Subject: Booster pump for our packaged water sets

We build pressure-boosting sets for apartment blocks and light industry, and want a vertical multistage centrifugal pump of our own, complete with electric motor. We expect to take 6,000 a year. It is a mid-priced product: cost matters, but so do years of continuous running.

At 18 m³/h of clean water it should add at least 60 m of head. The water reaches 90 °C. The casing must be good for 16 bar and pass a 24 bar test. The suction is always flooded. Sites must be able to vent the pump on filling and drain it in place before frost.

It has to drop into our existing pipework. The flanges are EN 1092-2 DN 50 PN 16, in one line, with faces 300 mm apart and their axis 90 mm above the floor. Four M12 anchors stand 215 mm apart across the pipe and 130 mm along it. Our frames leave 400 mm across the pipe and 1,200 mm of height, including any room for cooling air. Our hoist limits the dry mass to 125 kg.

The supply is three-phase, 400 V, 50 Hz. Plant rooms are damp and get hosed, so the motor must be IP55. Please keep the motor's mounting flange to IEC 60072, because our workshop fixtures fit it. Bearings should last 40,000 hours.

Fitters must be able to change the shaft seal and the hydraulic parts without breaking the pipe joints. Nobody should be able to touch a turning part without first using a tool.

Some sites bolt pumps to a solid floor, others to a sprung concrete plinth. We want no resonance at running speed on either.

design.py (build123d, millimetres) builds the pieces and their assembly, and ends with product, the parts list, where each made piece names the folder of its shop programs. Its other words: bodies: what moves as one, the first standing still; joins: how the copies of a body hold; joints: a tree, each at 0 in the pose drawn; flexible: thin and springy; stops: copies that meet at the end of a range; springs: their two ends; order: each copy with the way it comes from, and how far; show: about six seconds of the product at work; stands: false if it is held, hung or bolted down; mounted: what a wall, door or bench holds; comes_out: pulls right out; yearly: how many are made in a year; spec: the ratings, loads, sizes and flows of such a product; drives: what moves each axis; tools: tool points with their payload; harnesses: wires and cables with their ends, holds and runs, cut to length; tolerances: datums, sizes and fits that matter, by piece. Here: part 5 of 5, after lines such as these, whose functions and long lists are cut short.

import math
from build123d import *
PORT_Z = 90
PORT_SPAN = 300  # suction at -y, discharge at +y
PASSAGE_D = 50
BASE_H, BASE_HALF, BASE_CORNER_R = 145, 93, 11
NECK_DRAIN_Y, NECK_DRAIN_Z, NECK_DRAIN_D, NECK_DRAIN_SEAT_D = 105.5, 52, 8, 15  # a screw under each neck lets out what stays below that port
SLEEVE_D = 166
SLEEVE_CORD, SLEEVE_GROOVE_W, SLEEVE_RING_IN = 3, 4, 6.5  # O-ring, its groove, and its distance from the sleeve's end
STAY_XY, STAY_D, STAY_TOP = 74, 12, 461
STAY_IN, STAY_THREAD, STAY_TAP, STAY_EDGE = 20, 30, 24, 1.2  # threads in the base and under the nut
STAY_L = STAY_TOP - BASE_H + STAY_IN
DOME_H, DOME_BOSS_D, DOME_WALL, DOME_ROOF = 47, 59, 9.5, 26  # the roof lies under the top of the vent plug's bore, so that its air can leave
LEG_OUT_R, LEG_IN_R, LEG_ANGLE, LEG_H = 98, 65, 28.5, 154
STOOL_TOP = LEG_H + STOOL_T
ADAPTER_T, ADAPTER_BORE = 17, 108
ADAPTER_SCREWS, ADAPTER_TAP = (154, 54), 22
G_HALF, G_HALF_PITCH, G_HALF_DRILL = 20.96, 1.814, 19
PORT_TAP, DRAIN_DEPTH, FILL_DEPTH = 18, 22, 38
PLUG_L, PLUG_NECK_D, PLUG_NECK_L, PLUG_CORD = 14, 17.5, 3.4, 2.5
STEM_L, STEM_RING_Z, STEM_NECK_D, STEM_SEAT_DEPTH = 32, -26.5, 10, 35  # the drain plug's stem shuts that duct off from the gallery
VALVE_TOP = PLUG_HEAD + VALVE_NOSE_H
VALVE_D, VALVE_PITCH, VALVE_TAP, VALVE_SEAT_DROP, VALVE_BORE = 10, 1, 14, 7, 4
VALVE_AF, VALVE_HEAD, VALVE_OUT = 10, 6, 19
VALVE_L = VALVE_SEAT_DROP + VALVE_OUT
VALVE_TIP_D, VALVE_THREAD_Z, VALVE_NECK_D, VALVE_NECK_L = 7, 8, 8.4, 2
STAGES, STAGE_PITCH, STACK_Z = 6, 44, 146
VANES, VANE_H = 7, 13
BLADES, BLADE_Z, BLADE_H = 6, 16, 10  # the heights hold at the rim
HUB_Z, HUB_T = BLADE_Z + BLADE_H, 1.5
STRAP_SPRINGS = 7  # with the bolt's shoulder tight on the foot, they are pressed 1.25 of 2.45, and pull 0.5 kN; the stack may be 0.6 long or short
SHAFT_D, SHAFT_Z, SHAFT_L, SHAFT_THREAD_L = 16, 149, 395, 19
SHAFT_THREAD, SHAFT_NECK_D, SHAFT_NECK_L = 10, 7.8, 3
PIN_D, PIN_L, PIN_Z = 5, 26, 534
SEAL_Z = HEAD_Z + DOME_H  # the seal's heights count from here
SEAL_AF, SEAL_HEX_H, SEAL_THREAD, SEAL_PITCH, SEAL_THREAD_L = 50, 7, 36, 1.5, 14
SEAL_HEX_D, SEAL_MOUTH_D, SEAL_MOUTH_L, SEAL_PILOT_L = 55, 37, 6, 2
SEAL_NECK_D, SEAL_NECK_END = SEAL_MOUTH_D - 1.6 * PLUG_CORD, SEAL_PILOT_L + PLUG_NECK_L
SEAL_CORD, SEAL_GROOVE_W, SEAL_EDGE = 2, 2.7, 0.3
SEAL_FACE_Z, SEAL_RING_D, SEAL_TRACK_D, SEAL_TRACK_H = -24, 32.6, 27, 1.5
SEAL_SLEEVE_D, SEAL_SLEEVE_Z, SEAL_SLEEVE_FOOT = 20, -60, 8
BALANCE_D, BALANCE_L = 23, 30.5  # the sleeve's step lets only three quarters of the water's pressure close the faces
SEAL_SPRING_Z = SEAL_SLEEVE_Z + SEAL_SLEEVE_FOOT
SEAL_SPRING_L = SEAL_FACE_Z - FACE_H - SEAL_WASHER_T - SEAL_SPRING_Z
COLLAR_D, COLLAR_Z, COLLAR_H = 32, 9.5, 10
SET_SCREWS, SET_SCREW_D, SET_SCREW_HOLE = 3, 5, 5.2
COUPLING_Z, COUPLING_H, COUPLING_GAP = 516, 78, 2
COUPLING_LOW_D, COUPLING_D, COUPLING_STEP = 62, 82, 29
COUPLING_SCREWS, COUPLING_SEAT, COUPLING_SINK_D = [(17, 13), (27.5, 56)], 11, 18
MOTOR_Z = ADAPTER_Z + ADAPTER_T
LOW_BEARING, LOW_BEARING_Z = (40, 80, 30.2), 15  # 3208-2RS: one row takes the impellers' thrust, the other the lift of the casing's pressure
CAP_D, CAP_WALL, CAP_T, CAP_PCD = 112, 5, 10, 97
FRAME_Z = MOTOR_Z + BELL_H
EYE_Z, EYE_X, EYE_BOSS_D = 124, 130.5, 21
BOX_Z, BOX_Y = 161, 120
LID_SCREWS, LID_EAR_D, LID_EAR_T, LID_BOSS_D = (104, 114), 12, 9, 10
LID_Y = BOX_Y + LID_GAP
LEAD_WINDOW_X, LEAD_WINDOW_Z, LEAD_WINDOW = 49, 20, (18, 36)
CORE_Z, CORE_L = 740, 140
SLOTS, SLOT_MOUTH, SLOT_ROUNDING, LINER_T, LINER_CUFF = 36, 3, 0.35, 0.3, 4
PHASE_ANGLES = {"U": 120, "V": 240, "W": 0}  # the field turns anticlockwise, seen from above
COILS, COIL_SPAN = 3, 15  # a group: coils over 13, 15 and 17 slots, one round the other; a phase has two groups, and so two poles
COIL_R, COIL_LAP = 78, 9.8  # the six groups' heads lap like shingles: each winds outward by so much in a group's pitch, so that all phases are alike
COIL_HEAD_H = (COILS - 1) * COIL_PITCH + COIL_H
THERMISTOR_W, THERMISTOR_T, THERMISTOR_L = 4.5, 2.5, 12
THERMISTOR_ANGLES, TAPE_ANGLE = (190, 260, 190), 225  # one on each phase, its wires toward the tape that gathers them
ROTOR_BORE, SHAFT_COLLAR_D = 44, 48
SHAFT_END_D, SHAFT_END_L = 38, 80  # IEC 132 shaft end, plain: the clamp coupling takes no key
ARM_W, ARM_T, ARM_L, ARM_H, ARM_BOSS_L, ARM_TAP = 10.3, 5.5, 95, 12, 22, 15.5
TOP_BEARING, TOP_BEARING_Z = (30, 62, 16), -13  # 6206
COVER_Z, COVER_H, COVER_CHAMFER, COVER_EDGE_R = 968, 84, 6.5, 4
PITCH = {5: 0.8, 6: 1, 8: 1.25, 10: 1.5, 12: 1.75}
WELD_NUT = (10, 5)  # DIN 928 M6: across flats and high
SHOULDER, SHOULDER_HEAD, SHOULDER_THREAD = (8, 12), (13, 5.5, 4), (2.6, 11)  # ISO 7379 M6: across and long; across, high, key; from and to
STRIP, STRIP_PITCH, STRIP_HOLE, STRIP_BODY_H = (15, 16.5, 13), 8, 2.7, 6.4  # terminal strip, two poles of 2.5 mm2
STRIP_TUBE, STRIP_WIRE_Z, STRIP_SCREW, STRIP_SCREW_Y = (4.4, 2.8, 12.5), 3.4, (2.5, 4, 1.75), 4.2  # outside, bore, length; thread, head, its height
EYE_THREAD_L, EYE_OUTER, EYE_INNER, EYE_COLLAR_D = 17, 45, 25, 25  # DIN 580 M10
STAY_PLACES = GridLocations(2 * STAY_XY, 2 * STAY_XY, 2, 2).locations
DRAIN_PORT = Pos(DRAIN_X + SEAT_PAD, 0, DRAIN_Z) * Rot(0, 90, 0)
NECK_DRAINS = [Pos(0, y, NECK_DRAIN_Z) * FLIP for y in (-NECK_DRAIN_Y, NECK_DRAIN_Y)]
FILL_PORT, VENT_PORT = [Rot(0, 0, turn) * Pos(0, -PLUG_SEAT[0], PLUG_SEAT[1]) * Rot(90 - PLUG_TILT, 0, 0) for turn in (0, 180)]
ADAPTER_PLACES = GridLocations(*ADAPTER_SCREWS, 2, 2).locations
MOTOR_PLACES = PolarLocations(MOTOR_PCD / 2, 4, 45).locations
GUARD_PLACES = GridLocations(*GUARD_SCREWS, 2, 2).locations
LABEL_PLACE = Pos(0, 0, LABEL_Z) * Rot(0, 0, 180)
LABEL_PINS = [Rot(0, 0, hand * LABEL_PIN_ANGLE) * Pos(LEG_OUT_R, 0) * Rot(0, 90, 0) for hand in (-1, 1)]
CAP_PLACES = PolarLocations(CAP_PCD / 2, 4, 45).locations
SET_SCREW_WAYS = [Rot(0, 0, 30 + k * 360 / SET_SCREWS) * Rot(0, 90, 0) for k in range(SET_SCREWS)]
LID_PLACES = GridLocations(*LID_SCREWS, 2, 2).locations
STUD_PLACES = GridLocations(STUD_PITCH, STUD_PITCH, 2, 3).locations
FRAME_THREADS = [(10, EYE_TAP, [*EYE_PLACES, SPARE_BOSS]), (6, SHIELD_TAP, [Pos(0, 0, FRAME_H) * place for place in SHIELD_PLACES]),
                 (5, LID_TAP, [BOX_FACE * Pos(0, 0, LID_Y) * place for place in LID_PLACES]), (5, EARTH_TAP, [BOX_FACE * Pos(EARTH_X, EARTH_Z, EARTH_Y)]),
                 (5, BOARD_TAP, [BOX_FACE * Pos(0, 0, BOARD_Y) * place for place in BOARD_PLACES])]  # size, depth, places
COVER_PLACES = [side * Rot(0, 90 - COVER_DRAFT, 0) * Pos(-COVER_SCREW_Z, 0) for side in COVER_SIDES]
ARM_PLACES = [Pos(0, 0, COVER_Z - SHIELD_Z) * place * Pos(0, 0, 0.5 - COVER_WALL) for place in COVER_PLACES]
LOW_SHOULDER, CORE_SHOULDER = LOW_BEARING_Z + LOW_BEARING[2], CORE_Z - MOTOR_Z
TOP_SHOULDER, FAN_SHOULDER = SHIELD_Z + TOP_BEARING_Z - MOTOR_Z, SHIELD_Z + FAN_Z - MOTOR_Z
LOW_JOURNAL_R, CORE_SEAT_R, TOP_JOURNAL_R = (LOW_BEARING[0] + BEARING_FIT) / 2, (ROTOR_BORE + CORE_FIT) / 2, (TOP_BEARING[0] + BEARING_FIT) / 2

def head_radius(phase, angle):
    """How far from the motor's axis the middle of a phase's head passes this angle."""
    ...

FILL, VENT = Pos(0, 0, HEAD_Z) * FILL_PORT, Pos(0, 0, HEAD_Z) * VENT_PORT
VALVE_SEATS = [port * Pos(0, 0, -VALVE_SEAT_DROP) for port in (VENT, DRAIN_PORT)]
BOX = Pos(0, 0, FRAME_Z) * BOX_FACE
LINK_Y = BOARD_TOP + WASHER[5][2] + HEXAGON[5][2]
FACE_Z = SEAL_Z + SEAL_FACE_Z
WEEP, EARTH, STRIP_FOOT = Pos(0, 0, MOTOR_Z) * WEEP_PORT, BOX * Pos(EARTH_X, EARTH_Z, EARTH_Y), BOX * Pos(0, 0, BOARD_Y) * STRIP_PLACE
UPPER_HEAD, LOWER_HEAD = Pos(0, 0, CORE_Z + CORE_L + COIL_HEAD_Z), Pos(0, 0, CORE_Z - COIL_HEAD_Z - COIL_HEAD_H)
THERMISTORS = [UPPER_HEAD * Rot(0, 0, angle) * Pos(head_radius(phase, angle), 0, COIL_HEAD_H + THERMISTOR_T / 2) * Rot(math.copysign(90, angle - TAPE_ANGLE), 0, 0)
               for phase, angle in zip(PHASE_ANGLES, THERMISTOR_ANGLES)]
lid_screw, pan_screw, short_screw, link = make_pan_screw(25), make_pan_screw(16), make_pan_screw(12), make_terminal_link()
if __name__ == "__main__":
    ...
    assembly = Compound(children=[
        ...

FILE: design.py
        *[BOX * Pos(0, 0, LID_Y + LID_EAR_T) * place * lid_screw for place in LID_PLACES],  # Lid screw
    ])


# ================================================================ how it goes together and works
ABOVE, BELOW, FRONT, REAR, RIGHT, LEFT = (0, 0, 1), (0, 0, -1), (0, -1, 0), (0, 1, 0), (1, 0, 0), (-1, 0, 0)
BASE_PAINT, HEAD_PAINT, MOTOR_PAINT, BRIGHT = "#2b2b2b paint", "#3a3a3c paint", "#383836 paint", "stainless steel"
LEAD_ANGLES, LEAD_LEAN, LEAD_SLACK = {"U": 24, "V": 28, "W": 33}, 75, 4  # to either side of the terminal box; outward from upright; clear of the head
LEADS = [("W1", "L3", "grey", 145), ("V1", "L2", "brown", 125), ("U1", "L1", "black", 125),
         ("V2", "L3", "brown", 145), ("U2", "L2", "black", 125), ("W2", "L1", "grey", 125)]  # stud by stud: mark, line, colour, length
# Duty: the blade tips run at 16 m/s, and 21 m3/h leave them at 1.84 m/s. With a slip factor of 0.81 and a hydraulic efficiency of 0.76
# a stage lifts 11.6 m, and the six take about 5.7 kW.
RPM, MOTOR_WATTS, THRUST, CASING_BAR = 2920, 7500, 1550, 16
LIFT = round(CASING_BAR / 10 * math.pi / 4 * BALANCE_D**2)  # on the seal's sleeve, when the pump stands in a line under full pressure
RATED_TORQUE = round(MOTOR_WATTS / (RPM * math.pi / 30), 1)


def copies(name, count, after=0):
    return [f"{name}-{after + k + 1}" for k in range(count)]


def made(folder, material="stainless steel 304", finish=BRIGHT, **more):
    return {"folder": folder, "material": material, "finish": finish, **more}


def stainless(name, **more):
    return {"bought": name, "material": "stainless steel A2", "finish": BRIGHT, **more}


def brass(name):
    return {"bought": name, "material": "brass", "finish": "brass"}


def o_ring(bore, cord):
    return {"bought": f"ORING {bore:g}x{cord:g}", "material": "rubber EPDM", "finish": "black rubber"}


def thread(male, d, pitch, start, end, place=Location()):
    """A thread along the z of place."""
    return {"male": male, "d": d, "pitch": pitch, "from": (place * Pos(0, 0, start)).position, "to": (place * Pos(0, 0, end)).position}


def low_head_screw(d, length, grams):
    return {"bought": f"low head socket screw DIN7984 M{d}x{length}", "material": "steel 8.8, black zinc", "finish": "blackened steel", "grams": grams,
            "threads": [thread(True, d, PITCH[d], 0, -length)]}


def axis_of(place):
    return Plane(place).z_dir


def put(names, way=None, travel=0, **more):
    return {"put": [names] if isinstance(names, str) else names, **({"from": way, "travel": travel} if travel else {}), **more}


def group(name, *steps):
    return {"group": name, "steps": list(steps)}


def impeller_copies(k):
    return [f"Impeller back shroud-{k}", *copies("Impeller blade", BLADES, (k - 1) * BLADES), f"Impeller front shroud-{k}"]


def guide_copies(k):
    """The floor over impeller k, the return vanes under it, and their plate."""
    return [FLOORS[k], *copies("Return vane", VANES, (k - 1) * VANES), f"Vane plate-{k - 1}" if k > 1 else "Bearing plate-1"]


def sandwich(names):
    return [put(names[0]), put(names[1:-1], BELOW, 30), put(names[-1], BELOW, 30)]


def chamber_steps(k):
    return [*(sandwich(guide_copies(k - 1)) if k > 1 else [put(FLOORS[0])]), put(f"Neck cup-{k}", ABOVE, 60),
            *([put("Bearing bush-1", ABOVE, 75), put("Bush cup-1", ABOVE, 75)] if k == 2 else []), put(f"Neck ring-{k}", ABOVE, 60), put(f"Neck retainer-{k}", ABOVE, 60)]


def winding_lead(k, mark, net, colour, length):
    """One end of a phase, sleeved, from its upper head through a window of the frame to stud k; its run along the head is left out."""
    stud, phase = STUD_PLACES[k].position, mark[0]
    hand = math.copysign(1, stud.X)
    angle = hand * LEAD_ANGLES[phase] - 90
    crown, brink = [UPPER_HEAD * Rot(0, 0, angle) * Pos(radius, 0, COIL_HEAD_H) for radius in (head_radius(phase, angle), COIL_R + 2 * COIL_LAP)]
    window = Pos(brink.position.X, brink.position.Y - LEAD_SLACK, FRAME_Z + BOX_Z + LEAD_WINDOW_Z)
    return {"name": f"Lead {mark}", "after": f"Terminal nut-{k + 1}",
            "ends": {"coil": {"on": f"Winding {phase}-1", "by": "weld", "at": crown.position, "out": axis_of(crown * Rot(0, LEAD_LEAN, 0)), "after": f"Winding {phase}-1"},
                     "stud": {"on": f"Terminal stud-{k + 1}", "by": "ring M5", "at": (BOX * Pos(stud.X, stud.Y, LINK_Y)).position, "out": [hand, 0, 0], "row": FRONT}},
            "runs": [{"via": ["coil", length, brink.position, window.position, "stud"], "cover": f"{colour} sleeve"}],
            "wires": [[net, "coil.1", "stud.1", f"1.5 mm2 silicone 600 V {colour}", 8.2]]}


def thermistor_leads():
    """The three beads in series; their wires are taped to the upper head, and two go on through a window to the terminal strip."""
    tape = UPPER_HEAD * Rot(0, 0, TAPE_ANGLE) * Pos(head_radius("V", TAPE_ANGLE), 0, COIL_HEAD_H + THERMISTOR_T / 2) * Rot(-90, 0, 0)
    mouth, wire = STRIP_FOOT * Pos(0, STRIP[1] / 2, STRIP_WIRE_Z), "AWG26 PTFE 600 V blue"
    beads = {phase: {"on": name, "by": "lead", "at": (bead * Pos(0, 0, THERMISTOR_L / 2)).position, "out": axis_of(bead), "row": Plane(bead).x_dir, "pitch": 1.3}
             for phase, name, bead in zip(PHASE_ANGLES, copies("Thermistor", 3), THERMISTORS)}
    return {"name": "Thermistor leads", "after": "Board screw-1",
            "ends": {"strip": {"on": "Terminal strip-1", "by": "ferrule", "at": mouth.position, "out": ABOVE, "row": RIGHT, "pitch": STRIP_PITCH}, **beads},
            "holds": {"tape": {"by": "tape", "on": "Winding V-1", "at": tape.position, "along": axis_of(tape)}},
            "runs": [["strip", 110, "tape", 49, "U"], ["tape", 44, "V"], ["tape", 42, "W"]],
            "wires": [["T1", "strip.1", "U.1", wire], ["UV", "U.2", "V.1", wire], ["VW", "V.2", "W.1", wire], ["T2", "W.2", "strip.2", wire]]}


NUMBERS = range(1, STAGES + 1)
FLOORS = ["Bottom chamber-1", *copies("Chamber", STAGES - 1), "Top diffuser-1"]
LOW_BEARING_MIDDLE, TOP_BEARING_MIDDLE = LOW_BEARING_Z + LOW_BEARING[2] / 2, TOP_SHOULDER + TOP_BEARING[2] / 2
PLUG_THREAD = thread(True, G_HALF, G_HALF_PITCH, -PLUG_NECK_L, -PLUG_L)
VALVE_PLUG_THREADS = [PLUG_THREAD, thread(False, VALVE_D, VALVE_PITCH, VALVE_TOP, VALVE_TOP - VALVE_TAP)]
VALVE_SCREW = made("valve_screw", "stainless steel 316", threads=[thread(True, VALVE_D, VALVE_PITCH, VALVE_THREAD_Z, VALVE_L - VALVE_HEAD - VALVE_NECK_L)])
THRUST_BEARING = {"bought": "double row angular contact ball bearing 3208-2RS C3, 40 x 80 x 30.2, 30 deg, sealed and greased for life",
                  "material": "bearing steel 100Cr6", "finish": "ground steel"}
GUIDE_BEARING = {"bought": "deep groove ball bearing 6206-2Z C3, 30 x 62 x 16, greased", "material": "bearing steel 100Cr6", "finish": "ground steel"}
TERMINAL_STRIP = "two-pole screw terminal for 2.5 mm2, 450 V"
SLOT_WINDINGS = [f"Winding {phase}-1" for phase in "UWVUWV" for _ in range(2 * COILS)]

product = {
    "name": "Vertical multistage centrifugal pump",
    "yearly": 6000,
    "pieces": {
        "Base": made("base", "cast iron", BASE_PAINT, threads=[
            *[thread(False, STAY_D, PITCH[STAY_D], BASE_H, BASE_H - STAY_TAP, place) for place in STAY_PLACES],
            thread(False, G_HALF, G_HALF_PITCH, -PLUG_NECK_L, -PLUG_L, DRAIN_PORT),
            *[thread(False, NECK_DRAIN_D, PITCH[NECK_DRAIN_D], 0, NECK_DRAIN_Z + PASSAGE_D / 2 - PORT_Z, place) for place in NECK_DRAINS]]),
        "Sleeve": made("sleeve"),
        "Sleeve O-ring": o_ring(SLEEVE_D, SLEEVE_CORD),
        "Staybolt": made("staybolt", "steel C45", "#55555a paint", threads=[
            thread(True, STAY_D, PITCH[STAY_D], STAY_IN, 0), thread(True, STAY_D, PITCH[STAY_D], STAY_L - STAY_THREAD, STAY_L)]),
        "Pump head": made("head", "cast iron", HEAD_PAINT, threads=[
            thread(False, SEAL_THREAD, SEAL_PITCH, DOME_H - SEAL_MOUTH_L, DOME_ROOF),
            *[thread(False, 10, PITCH[10], STOOL_TOP, STOOL_TOP - ADAPTER_TAP, place) for place in ADAPTER_PLACES],
            *[thread(False, 5, PITCH[5], STOOL_TOP, LEG_H, place) for place in GUARD_PLACES],
            *[thread(False, G_HALF, G_HALF_PITCH, -PLUG_NECK_L, -PORT_TAP, port) for port in (FILL_PORT, VENT_PORT)]]),
        "Rating plate": made("rating_plate"),
        "Drive pin": {"bought": "grooved pin 2.5 x 6, round head, steel, ISO 8746", "material": "mild steel", "finish": "zinc steel", "grams": 0.34},
        "Staybolt washer": {"bought": "ISO7089 M12", "finish": "zinc steel"},
        "Staybolt nut": {"bought": "ISO4032 M12", "finish": "zinc steel"},
        "Filling plug": made("filling_plug", threads=[PLUG_THREAD]),
        "Vent plug": made("valve_plug", threads=VALVE_PLUG_THREADS),
        "Drain plug": made("drain_plug", threads=VALVE_PLUG_THREADS),
        "Stem O-ring": o_ring(STEM_NECK_D, PLUG_CORD),
        "Plug O-ring": o_ring(PLUG_NECK_D, PLUG_CORD),
        "Vent screw": VALVE_SCREW,
        "Drain screw": VALVE_SCREW,
        "Neck drain ring": {"bought": "flat sealing ring DIN 7603 8 x 11.5 x 1, copper, for M8", "material": "copper", "finish": "copper", "grams": 0.44},
        "Neck drain screw": stainless("ISO4762 M8x12"),
        "Coupling guard": made("coupling_guard", flexible=True),
        "Guard screw": stainless("ISO4017 M5x10"),  # with a locking patch to DIN 267-28
        "Motor adapter": made("motor_adapter", "cast iron", HEAD_PAINT, threads=[thread(False, 12, PITCH[12], ADAPTER_T, 0, place) for place in MOTOR_PLACES]),
        "Adapter screw": low_head_screw(10, 25, 21),
        "Motor screw": low_head_screw(12, 25, 32),

        "Inlet part": made("inlet_part"),
        "Bottom chamber": made("bottom_chamber"),
        "Chamber": made("chamber"),
        "Top diffuser": made("top_diffuser"),
        "Return vane": made("return_vane"),
        "Bearing plate": made("bearing_plate"),
        "Bearing bush": made("bearing_bush", "ceramic SiC", "dark grey ceramic"),
        "Bush cup": made("bush_cup"),
        "Vane plate": made("vane_plate"),
        "Neck cup": made("neck_cup"),
        "Neck ring": made("neck_ring", "PTFE", "white plastic"),
        "Neck retainer": made("neck_retainer", "stainless spring steel 301", flexible=True),
        "Strap lug": made("strap_lug"),
        "Strap": made("strap"),
        "Strap nut": stainless("square weld nut DIN 928 M6, stainless A2", grams=3, threads=[thread(False, 6, 1, 0, WELD_NUT[1])]),
        "Strap spring": {"bought": "disc spring DIN 2093 A, 16 x 8.2 x 0.9, stainless, 930 N", "material": "stainless spring steel 301", "finish": BRIGHT, "grams": 1.05},
        "Strap bolt": stainless("shoulder screw 8 x 12, M6, ISO 7379, stainless A2", grams=12,
                                threads=[thread(True, 6, PITCH[6], -SHOULDER_THREAD[0], -SHOULDER_THREAD[1])]),  # with a locking patch to DIN 267-28
        "Stack spring": made("stack_spring", "rubber EPDM", "black rubber"),

        "Pump shaft": made("pump_shaft", "stainless steel 316",
                           threads=[thread(True, SHAFT_THREAD, PITCH[SHAFT_THREAD], SHAFT_THREAD_L - SHAFT_NECK_L, 0)]),
        "Impeller front shroud": made("front_shroud"),
        "Impeller blade": made("impeller_blade"),
        "Impeller back shroud": made("back_shroud"),
        "Bearing journal": made("bearing_journal", "ceramic SiC", "dark grey ceramic"),
        "Short spacer": made("short_spacer"),
        "Spacer": made("spacer"),
        "Top spacer": made("top_spacer"),
        "Stop ring": {"bought": "round wire snap ring DIN 7993 A16, on a shaft 16, wire 1.6, stainless", "material": "stainless spring steel 301", "finish": BRIGHT,
                      "grams": 0.73, "flexible": True},
        "Clamp washer": made("clamp_washer"),
        "Shaft nut": stainless("ISO7040 M10"),

        "Seal body": made("seal_body", "stainless steel 316", threads=[thread(True, SEAL_THREAD, SEAL_PITCH, -SEAL_NECK_END, -SEAL_THREAD_L)]),
        "Seal body O-ring": o_ring(SEAL_NECK_D, PLUG_CORD),
        "Seal seat": made("seal_seat", "ceramic SiC", "dark grey ceramic"),
        "Seat O-ring": o_ring(SEAL_TRACK_D, SEAL_CORD),
        "Seal face": made("seal_face", "ceramic SiC", "dark grey ceramic"),
        "Face O-ring": o_ring(BALANCE_D, SEAL_CORD),
        "Seal washer": made("seal_washer", "stainless steel 316"),
        "Seal spring": made("seal_spring", "stainless spring steel 301"),
        "Seal driver": made("seal_driver", "stainless steel 316"),
        "Seal sleeve": made("seal_sleeve", "stainless steel 316"),
        "Shaft O-ring": o_ring(SHAFT_D, SEAL_CORD),
        "Seal collar": made("seal_collar", "stainless steel 316", threads=[
            thread(False, 5, 0.8, COLLAR_D / 2, SEAL_SLEEVE_D / 2, Pos(0, 0, COLLAR_H / 2) * way) for way in SET_SCREW_WAYS]),
        "Set screw": stainless("ISO4026 M5x8"),  # with a locking patch to DIN 267-28
        "Shaft pin": {"bought": f"ISO2338 {PIN_D}x{PIN_L}"},
        "Coupling half": made("coupling_half", "ductile iron", "blackened steel", threads=[
            thread(False, 10, 1.5, COUPLING_GAP / 2, 22, Pos(-x, 0, z) * Rot(90, 0, 0)) for x, z in COUPLING_SCREWS]),
        "Coupling screw": {"bought": "ISO4762 M10x30"},  # with a locking patch to DIN 267-28

        "Drive flange": made("drive_flange", "cast iron", MOTOR_PAINT),
        "Condensate plug": made("weep_plug", "rubber EPDM", "black rubber"),
        "Lower lip seal": {"bought": "rotary shaft seal 40 x 62 x 7, type A, nbr", "material": "rubber NBR", "finish": "black rubber", "grams": 26},
        "Lower bearing outer ring": {**THRUST_BEARING, "grams": 270},
        "Lower bearing inner ring": {**THRUST_BEARING, "grams": 320},
        "Bearing circlip": {"bought": "shaft circlip DIN 471 40 x 1.75, groove 37.5 x 1.85", "material": "spring steel", "finish": "blackened steel", "grams": 6, "flexible": True},
        "Bearing cap": made("bearing_cap", "aluminium A380", "aluminium", threads=[thread(False, 6, 1, 0, CAP_T, place) for place in CAP_PLACES]),
        "Sealing ring": {"bought": "flat sealing ring DIN 7603 6 x 10 x 1, copper, for M6", "material": "copper", "finish": "copper", "grams": 0.43},
        "Bearing cap screw": {"bought": "ISO4762 M6x50"},
        "Motor shaft": made("motor_shaft", "steel C45", "ground steel"),
        "Rotor core": made("rotor_core", "electrical steel M400-50A", "grey paint"),
        "Rotor cage": made("rotor_cage", "aluminium A380", "aluminium", set=True),
        "Balancing washer": {"bought": "ISO7089 M6", "finish": "zinc steel"},
        "Stator core": made("stator_core", "electrical steel M400-50A", "varnished steel"),
        "Slot liner": made("slot_liner", "polyester film", "white plastic"),
        "Slot wedge": made("slot_wedge", "polyester film", "white plastic"),
        **{f"Winding {phase}": made("winding", "copper winding", "copper") for phase in PHASE_ANGLES},
        "Phase separator": made("phase_separator", "polyester film", "white plastic"),
        "Lacing": {"bought": "lacing twine, flat braided polyester, 2 x 0.5, class F, 3 m", "material": "fabric", "finish": "white plastic", "grams": 4, "flexible": True},
        "Thermistor": {"bought": "PTC winding thermistor, DIN 44082, 150 deg C, in a polyester cap, with two leads", "material": "polyester film",
                       "finish": "blue plastic", "grams": 0.3},
        "Motor frame": made("motor_frame", "aluminium A380", MOTOR_PAINT, threads=[
            thread(False, d, PITCH[d], 0, -depth, place) for d, depth, places in FRAME_THREADS for place in places]),
        "Stator pin": {"bought": "slotted spring pin ISO 8752 4 x 16, heavy duty, 11.24 kN", "material": "spring steel", "finish": "blackened steel", "grams": 0.93},
        "Tie screw": {"bought": "ISO4762 M8x100", "finish": "blackened steel"},
        "Tie nut": {"bought": "ISO4032 M8", "finish": MOTOR_PAINT},
        "Eye bolt": {"bought": "eye bolt DIN580 M10, 230 kg, steel C15E, zinc-plated", "material": "forged steel C15E", "finish": "zinc steel", "grams": 93,
                     "threads": [thread(True, 10, 1.5, 0, -EYE_THREAD_L)]},
        "End shield": made("end_shield", "aluminium A380", MOTOR_PAINT, threads=[thread(False, 5, PITCH[5], -0.5, -ARM_TAP, place) for place in ARM_PLACES]),
        "Shield screw": {"bought": "ISO4762 M6x20"},
        "Upper bearing outer ring": {**GUIDE_BEARING, "grams": 100},
        "Upper bearing inner ring": {**GUIDE_BEARING, "grams": 100},
        "Wave washer": {"bought": "wave spring washer for bearing 6206, 61.6 x 52.3 x 0.7, 120 N", "material": "spring steel", "finish": "bright steel", "grams": 4.6},
        "Upper lip seal": {"bought": "rotary shaft seal 30 x 47 x 7, type A, nbr", "material": "rubber NBR", "finish": "black rubber", "grams": 16},
        "Fan": made("fan", "PP-GF30", "black plastic"),
        "Fan circlip": {"bought": "shaft circlip DIN 471 25 x 1.2, groove 23.9 x 1.3", "material": "spring steel", "finish": "blackened steel", "grams": 1.9, "flexible": True},
        "Fan cover": made("fan_cover", "PP-GF30", "#383836 plastic"),
        "Cover washer": {"bought": "DIN137 M5", "finish": "blackened steel"},
        "Cover screw": {"bought": "ISO7045 M5x16", "finish": "blackened steel"},  # with a locking patch to DIN 267-28

        "Terminal board": made("terminal_board", "BMC", "light grey plastic"),
        "Board washer": stainless("DIN137 M5"),
        "Board screw": stainless("ISO7045 M5x12"),
        "Terminal stud": brass("ISO4017 M5x20"),
        "Terminal washer": brass("ISO7089 M5"),
        "Terminal spring washer": stainless("DIN137 M5"),
        "Terminal nut": brass("ISO4032 M5"),
        "Terminal link": made("terminal_link", "brass C260", "brass"),
        "Terminal strip": {"bought": TERMINAL_STRIP, "material": "PA6", "finish": "white plastic", "grams": 1.8},
        "Strip pole": {**brass(TERMINAL_STRIP), "grams": 1.35},
        "Strip screw": stainless("TAPPING 2.2x13"),
        "Earth saddle": made("earth_saddle", "brass C260", "brass"),
        "Earth washer": stainless("ISO7089 M5"),
        "Earth spring washer": stainless("DIN137 M5"),
        "Earth screw": stainless("ISO7045 M5x12"),
        "Lid gasket": made("lid_gasket", "foam", "black rubber"),
        "Terminal box lid": made("terminal_lid", "aluminium A380", MOTOR_PAINT),
        "Lid screw": stainless("ISO7045 M5x25"),
    },
    "bodies": {
        "casing": ["Base-1"],
        "rotor": ["Motor shaft-1", "Rotor core-1", "Rotor cage-1", *copies("Balancing washer", 2), "Lower bearing inner ring-1", "Upper bearing inner ring-1",
                  "Bearing circlip-1", "Fan-1", "Fan circlip-1",
                  *copies("Coupling half", 2), *copies("Coupling screw", 4), "Shaft pin-1", "Pump shaft-1", *[name for k in NUMBERS for name in impeller_copies(k)],
                  "Bearing journal-1", "Short spacer-1", *copies("Spacer", STAGES - 2), "Top spacer-1", "Stop ring-1", "Clamp washer-1", "Shaft nut-1",
                  "Seal face-1", "Face O-ring-1", "Seal washer-1", "Seal spring-1", "Seal driver-1", "Seal sleeve-1", "Shaft O-ring-1", "Seal collar-1",
                  *copies("Set screw", SET_SCREWS)],
        "vent screw": ["Vent screw-1"],
        "drain screw": ["Drain screw-1"],
    },
    "joins": [
        # blades and return vanes are laser welded through the sheets that they stand between; cups and nuts are projection welded
        *[[strip, names[side], "weld"] for k in NUMBERS for names in (impeller_copies(k), guide_copies(k)) for strip in names[1:-1] for side in (0, -1)],
        *[[f"Neck cup-{k}", FLOORS[k - 1], "weld"] for k in NUMBERS],
        *[[f"Neck retainer-{k}", f"Neck cup-{k}", "snap"] for k in NUMBERS],
        *[[f"Strap lug-{k}", "Inlet part-1", "weld"] for k in (1, 2)],
        *[[f"Strap nut-{k}", f"Strap-{k}", "weld"] for k in (1, 2)],
        ["Bush cup-1", "Bearing plate-1", "weld"],
        ["Sleeve O-ring-1", "Base-1", "press"], ["Sleeve O-ring-2", "Pump head-1", "press"],  # they only lie in their grooves until the sleeve squeezes them
        *[[spring, "Pump head-1", "press"] for spring in copies("Stack spring", 4)],
        *[[pin, "Pump head-1", "press"] for pin in copies("Drive pin", 2)],
        *[[guard, "Pump head-1", "snap"] for guard in copies("Coupling guard", 2)],
        ["Stop ring-1", "Pump shaft-1", "snap"],
        ["Seal driver-1", "Seal sleeve-1", "press"],
        # the coupling needs no key: two screws of 25 kN grip the motor's shaft up to 230 N m, three times its peak; a cross pin drives the pump's shaft
        *[[half, shaft, "clamp"] for half in copies("Coupling half", 2) for shaft in ("Motor shaft-1", "Pump shaft-1")],
        ["Rotor cage-1", "Rotor core-1", "overmould"],  # cast into the core
        *[["Rotor cage-1", washer, "stake"] for washer in copies("Balancing washer", 2)],
        ["Rotor core-1", "Motor shaft-1", "press"], ["Stator core-1", "Motor frame-1", "press"],  # both are shrunk on hot
        *[["Stator pin-1", other, "press"] for other in ("Motor frame-1", "Stator core-1")],
        # no glue but the impregnating varnish bonds the stator, once it is wound and laced
        *[[liner, other, "glue"] for liner, winding in zip(copies("Slot liner", SLOTS), SLOT_WINDINGS) for other in ("Stator core-1", winding)],
        *[[wedge, winding, "glue"] for wedge, winding in zip(copies("Slot wedge", SLOTS), SLOT_WINDINGS)],
        *[[film, f"Winding {phase}-1", "glue"] for film, phase in zip(copies("Phase separator", 12), 2 * "UUVVWW")],
        *[[bead, f"Winding {phase}-1", "glue"] for bead, phase in zip(copies("Thermistor", 3), PHASE_ANGLES)],
        *[[tape, f"Winding {phase}-1", "tie"] for tape in copies("Lacing", 2) for phase in PHASE_ANGLES],
        ["Condensate plug-1", "Drive flange-1", "press"],
        ["Lower bearing inner ring-1", "Motor shaft-1", "press"],
        ["Upper bearing inner ring-1", "Motor shaft-1", "press"],
        ["Bearing circlip-1", "Motor shaft-1", "snap"],
        ["Fan circlip-1", "Motor shaft-1", "snap"],
        ["Lower lip seal-1", "Drive flange-1", "press"],
        ["Upper lip seal-1", "End shield-1", "press"],
        ["Lid gasket-1", "Terminal box lid-1", "glue"],
    ],
    "joints": [
        {"name": "shaft", "type": "hinge", "on": "casing", "moves": "rotor", "at": [0, 0, MOTOR_Z + LOW_BEARING_MIDDLE], "axis": ABOVE},
        *[{"name": name, "type": "screw", "on": "casing", "moves": f"{name} screw", "at": seat.position, "axis": axis_of(seat), "pitch": VALVE_PITCH,
           "range": [0, 11 * 360], "comes_out": True} for name, seat in zip(("vent", "drain"), VALVE_SEATS)],
    ],
    "stops": [{"joint": "vent", "at": 0, "between": ["Vent screw-1", "Vent plug-1"]}, {"joint": "drain", "at": 0, "between": ["Drain screw-1", "Drain plug-1"]}],
    # all three windings drive the cage, by induction
    "drives": [{"joint": "shaft", "by": ["Winding U-1", "Rotor cage-1"], "rated": RATED_TORQUE, "peak": 70, "speed": RPM * 6, "brake": False}],
    "tools": [{"on": "Impeller back shroud-1", "at": [0, 0, STACK_Z + HUB_Z], "payload_kg": 0.6}],  # the water that the six impellers hold
    "springs": [{"copy": "Seal spring-1", "from": ["rotor", [0, 0, SEAL_Z + SEAL_SPRING_Z]], "to": ["rotor", [0, 0, SEAL_Z + SEAL_SPRING_Z + SEAL_SPRING_L]]}],
    # Supply: 3 x 400 V, 50 Hz, 14.2 A from the site's starter and overload relay. The installer's 4 x 2.5 mm2 cable comes through a knock-out
    # to studs U1, V1, W1 and the earth screw. Three links make the delta (or the star, for 690 V), and six leads carry 8.2 A each to the windings.
    # Sensors: a PTC thermistor on each phase, in series, to the terminal strip; the site's tripping relay feeds them with 2.5 V, 1 mA through a
    # second knock-out, and drops the starter at 150 deg C. The fan sits on the motor's shaft; there is no heater or brake.
    "harnesses": [*[winding_lead(k, *lead) for k, lead in enumerate(LEADS)], thermistor_leads()],
    # Torques in N m: staybolts 36 (15 kN each, against 13 kN on the 24 bar test), coupling 62, cartridge 35, shaft nut 10, terminals 2, guards 3,
    # straps 4, fan cover 1.
    "order": [
        *[group(f"impeller {k}", *sandwich(impeller_copies(k))) for k in NUMBERS],
        *[group(f"chamber {k}", *chamber_steps(k)) for k in NUMBERS],
        group("diffuser", *sandwich(guide_copies(STAGES))),
        group("inlet", put("Inlet part-1"), put(copies("Strap lug", 2), BELOW, 30)),

        *[group(f"strap {k}", put(f"Strap-{k}"), put(f"Strap nut-{k}", path=[[0, 0, 5], [aside, 0, 0]])) for k, aside in ((1, -25), (2, 25))],
        group("stack", put("Pump shaft-1"), put("Stop ring-1", ABOVE, 150), put("Top spacer-1", BELOW, 280), put("@diffuser", BELOW, 310),
              *[step for k, spacer in zip(range(STAGES, 1, -1), [*copies("Spacer", STAGES - 2)[::-1], "Short spacer-1"])
                for step in (put(f"@impeller {k}", BELOW, 300), put(spacer, BELOW, 300), put(f"@chamber {k}", BELOW, 300))],
              put("Bearing journal-1", BELOW, 60), put("@impeller 1", BELOW, 60), put("Clamp washer-1", BELOW, 40), put("Shaft nut-1", BELOW, 40),
              put("@chamber 1", BELOW, 70), put("@inlet", BELOW, 30), put("@strap 1", RIGHT, 40), put("@strap 2", LEFT, 40),
              *[put(copies("Strap spring", 2, 2 * k), BELOW, 20) for k in range(STRAP_SPRINGS)], put(copies("Strap bolt", 2), BELOW, 30)),
        group("head", put("Pump head-1"), put("Sleeve O-ring-2", BELOW, 30), put(copies("Stack spring", 4), BELOW, 60),
              put("Rating plate-1", LEFT, 40), *[put(pin, axis_of(LABEL_PLACE * place), 40) for pin, place in zip(copies("Drive pin", 2), LABEL_PINS)]),
        group("seal seat", put("Seal seat-1"), put("Seat O-ring-1", ABOVE, 15)),
        group("seal body", put("Seal body-1"), put("@seal seat", BELOW, 25), put("Seal body O-ring-1", BELOW, 35)),
        group("seal face", put("Seal face-1"), put("Face O-ring-1", BELOW, 15)),
        group("cartridge", put("Seal sleeve-1"), put("Shaft O-ring-1", BELOW, 15),
              *[put(name, ABOVE, 90) for name in ("Seal driver-1", "Seal spring-1", "Seal washer-1", "@seal face", "@seal body", "Seal collar-1")]),
        group("filling plug", put("Filling plug-1"), put("Plug O-ring-1", -axis_of(FILL), 25)),
        group("vent plug", put("Vent plug-1"), put("Plug O-ring-2", -axis_of(VENT), 25), put("Vent screw-1", axis_of(VENT), 30)),
        group("drain plug", put("Drain plug-1"), put("Plug O-ring-3", LEFT, 45), put("Stem O-ring-1", LEFT, 20), put("Drain screw-1", RIGHT, 30)),

        # the machine draws all three phases and their wedges into the slots with one stroke; here they follow each other
        group("wound core", put("Stator core-1"), put(copies("Slot liner", SLOTS), ABOVE, 160),
              put(copies("Slot wedge", SLOTS), ABOVE, 200), *[put(f"Winding {phase}-1", in_place="wound") for phase in PHASE_ANGLES],
              put(copies("Phase separator", 6), ABOVE, 45), put(copies("Phase separator", 6, 6), BELOW, 45),
              put(copies("Thermistor", 3), ABOVE, 20), put(copies("Lacing", 2), in_place="tied")),
        group("board", put("Terminal board-1"), put(copies("Terminal stud", 6), REAR, 35), put(["Terminal strip-1", *copies("Strip pole", 2)], FRONT, 30),
              put("Strip screw-1", FRONT, 35)),
        group("stator", put("Motor frame-1"), put("@wound core", BELOW, 220), put("Stator pin-1", FRONT, 50), put("@board", FRONT, 40),
              put(copies("Board washer", 2), FRONT, 40), put(copies("Board screw", 2), FRONT, 40),
              put(copies("Terminal washer", 6), FRONT, 30), put(copies("Terminal nut", 6), FRONT, 30), put(copies("Terminal link", 3), FRONT, 30),
              put(copies("Terminal washer", 6, 6), FRONT, 30), put(copies("Terminal spring washer", 6), FRONT, 30), put(copies("Terminal nut", 6, 6), FRONT, 30),
              *[put(f"Earth {name}-1", FRONT, 50) for name in ("saddle", "washer", "spring washer", "screw")]),
        group("lid", put("Terminal box lid-1"), put("Lid gasket-1", REAR, 60)),
        group("cast rotor", put("Rotor core-1"), put("Rotor cage-1", ABOVE, 200)),  # it comes as melt
        # shrunk onto its shaft, the rotor is ground true to the journals, and balanced in two planes to G2.5: 50 g mm in each
        group("motor", put("Motor shaft-1"), put("@cast rotor", ABOVE, 320), put("Balancing washer-1", ABOVE, 25), put("Balancing washer-2", BELOW, 25),
              put("Bearing cap-1", BELOW, 140), put(["Lower bearing inner ring-1", "Lower bearing outer ring-1"], BELOW, 130), put("Bearing circlip-1", BELOW, 110),
              put(["Upper bearing inner ring-1", "Upper bearing outer ring-1"], ABOVE, 80), put("Drive flange-1", BELOW, 200),
              put(copies("Sealing ring", 4), BELOW, 30), put(copies("Bearing cap screw", 4), BELOW, 60), put("Lower lip seal-1", BELOW, 100), put("@stator", ABOVE, 350),
              *[put(nut, way, 30) for nut, way in zip(copies("Tie nut", 4), (RIGHT, REAR, LEFT, FRONT))], put(copies("Tie screw", 4), BELOW, 130),
              put("Wave washer-1", ABOVE, 60), put("End shield-1", ABOVE, 80), put(copies("Shield screw", 4), ABOVE, 40), put("Upper lip seal-1", ABOVE, 60),
              put("Fan-1", ABOVE, 50), put("Fan circlip-1", ABOVE, 25), put("Fan cover-1", ABOVE, 80),
              *[put(f"Cover {kind}-{k + 1}", axis_of(place), 30) for k, place in enumerate(COVER_PLACES) for kind in ("washer", "screw")],
              put("@lid", FRONT, 80), put(copies("Lid screw", 4), FRONT, 60),
              put("Eye bolt-1", RIGHT, 30), put("Eye bolt-2", LEFT, 30), put("Condensate plug-1", axis_of(WEEP), 50)),

        put("Base-1"), put("Sleeve O-ring-1", ABOVE, 45), put(copies("Staybolt", 4), ABOVE, 60), put("@stack", ABOVE, 80), put("Sleeve-1", ABOVE, 430),
        put("@head", ABOVE, 160),
        *[put(f"Staybolt {kind}-{k + 1}", path=[[0, 0, 30], place.position]) for kind in ("washer", "nut") for k, place in enumerate(STAY_PLACES)],
        put("@cartridge", ABOVE, 190),
        # the set screws come started in the collar, and are driven home with the shaft down; it is lifted 2.5 before the coupling is tightened
        *[put(screw, axis_of(way), 30) for screw, way in zip(copies("Set screw", SET_SCREWS), SET_SCREW_WAYS)],
        put("Shaft pin-1", FRONT, 140), put("Motor adapter-1", ABOVE, 30), put(copies("Adapter screw", 4), ABOVE, 45),
        put("@motor", ABOVE, 100), *[put(screw, path=[[0, 0, 40], place.position]) for screw, place in zip(copies("Motor screw", 4), MOTOR_PLACES)],
        put("Coupling half-1", FRONT, 160), put("Coupling half-2", REAR, 160), put(copies("Coupling screw", 2), FRONT, 180), put(copies("Coupling screw", 2, 2), REAR, 180),
        put("Coupling guard-1", FRONT, 130), put("Coupling guard-2", REAR, 130), put(copies("Guard screw", 4), BELOW, 30),
        put("@filling plug", axis_of(FILL), 80), put("@vent plug", axis_of(VENT), 80), put("@drain plug", RIGHT, 60),
        put(copies("Neck drain ring", 2), BELOW, 20), put(copies("Neck drain screw", 2), BELOW, 30),
    ],
    "show": [
        {"move": {"vent": 720}, "seconds": 0.8}, {"move": {"vent": 0}, "seconds": 0.8},
        {"move": {"shaft": 2160}, "seconds": 4, "steady": True},
        {"move": {"drain": 720}, "seconds": 0.8}, {"move": {"drain": 0}, "seconds": 0.8},
    ],
    "tolerances": {  # a fit is drawn at the middle of its band
        "Motor shaft": {"datums": [[SHAFT_COLLAR_D / 2 - 1, 0, LOW_SHOULDER], [LOW_JOURNAL_R, 0, LOW_BEARING_MIDDLE]],
                        "features": [{"at": [r, 0, z], "size": "js6", "ra": 0.4} for r, z in (
                            (LOW_JOURNAL_R, LOW_BEARING_MIDDLE), (CORE_SEAT_R, CORE_SHOULDER + CORE_L / 2), (TOP_JOURNAL_R, TOP_BEARING_MIDDLE))]},
        "Coupling half": {"datums": [[COUPLING_D / 2 - 2, -COUPLING_GAP / 2, COUPLING_H - 10], [0, -SHAFT_END_D / 2, COUPLING_H - 10]],
                          "features": [{"at": [0, -SHAFT_END_D / 2, COUPLING_H - 10], "size": "H7"},
                                       {"at": [0, -SHAFT_D / 2, 10], "size": "H7", "position": 0.03}]},  # bored as a pair, in one set-up
    },
    "stands": False,
    "mounted": ["Base-1"],
    "spec": {
        "size": [2 * (EYE_X + EYE_OUTER), 309, COVER_Z + COVER_H],
        "grams": 113000,
        "volts": 400, "watts": MOTOR_WATTS, "ip": 55, "rpm": RPM,
        "mates": [["Base-1", "PN16 flange 50", [0, -PORT_SPAN / 2, PORT_Z], FRONT], ["Base-1", "PN16 flange 50", [0, PORT_SPAN / 2, PORT_Z], REAR],
                  ["Base-1", "G1/2 port", DRAIN_PORT.position, RIGHT], ["Pump head-1", "G1/2 port", FILL.position, axis_of(FILL)],
                  ["Motor adapter-1", "IEC 132 B5 bell", [0, 0, MOTOR_Z], ABOVE]],
        "loads": [{"in": "Sleeve-1", "bar": CASING_BAR}, {"joint": "shaft", "newton_metres": RATED_TORQUE},
                  {"on": "Pump shaft-1", "newtons": THRUST, "way": BELOW, "at": [0, 0, STACK_Z + HUB_Z]},
                  {"on": "Pump shaft-1", "newtons": LIFT, "way": ABOVE, "at": [0, 0, FACE_Z]}],
        "flows": [{"of": "water", "bar": CASING_BAR, "in": [0, 5 - PORT_SPAN / 2, PORT_Z], "out": [0, PORT_SPAN / 2 - 5, PORT_Z], "bore": 8},
                  *[{"of": "water", "bar": CASING_BAR, "in": [0, 5 - PORT_SPAN / 2, PORT_Z], "out": (seat * Pos(0, 0, VALVE_L - 2)).position, "open": {name: 720}, "shut": {name: 0},
                     "bore": 0.8} for name, seat in zip(("vent", "drain"), VALVE_SEATS)]],
    },
}
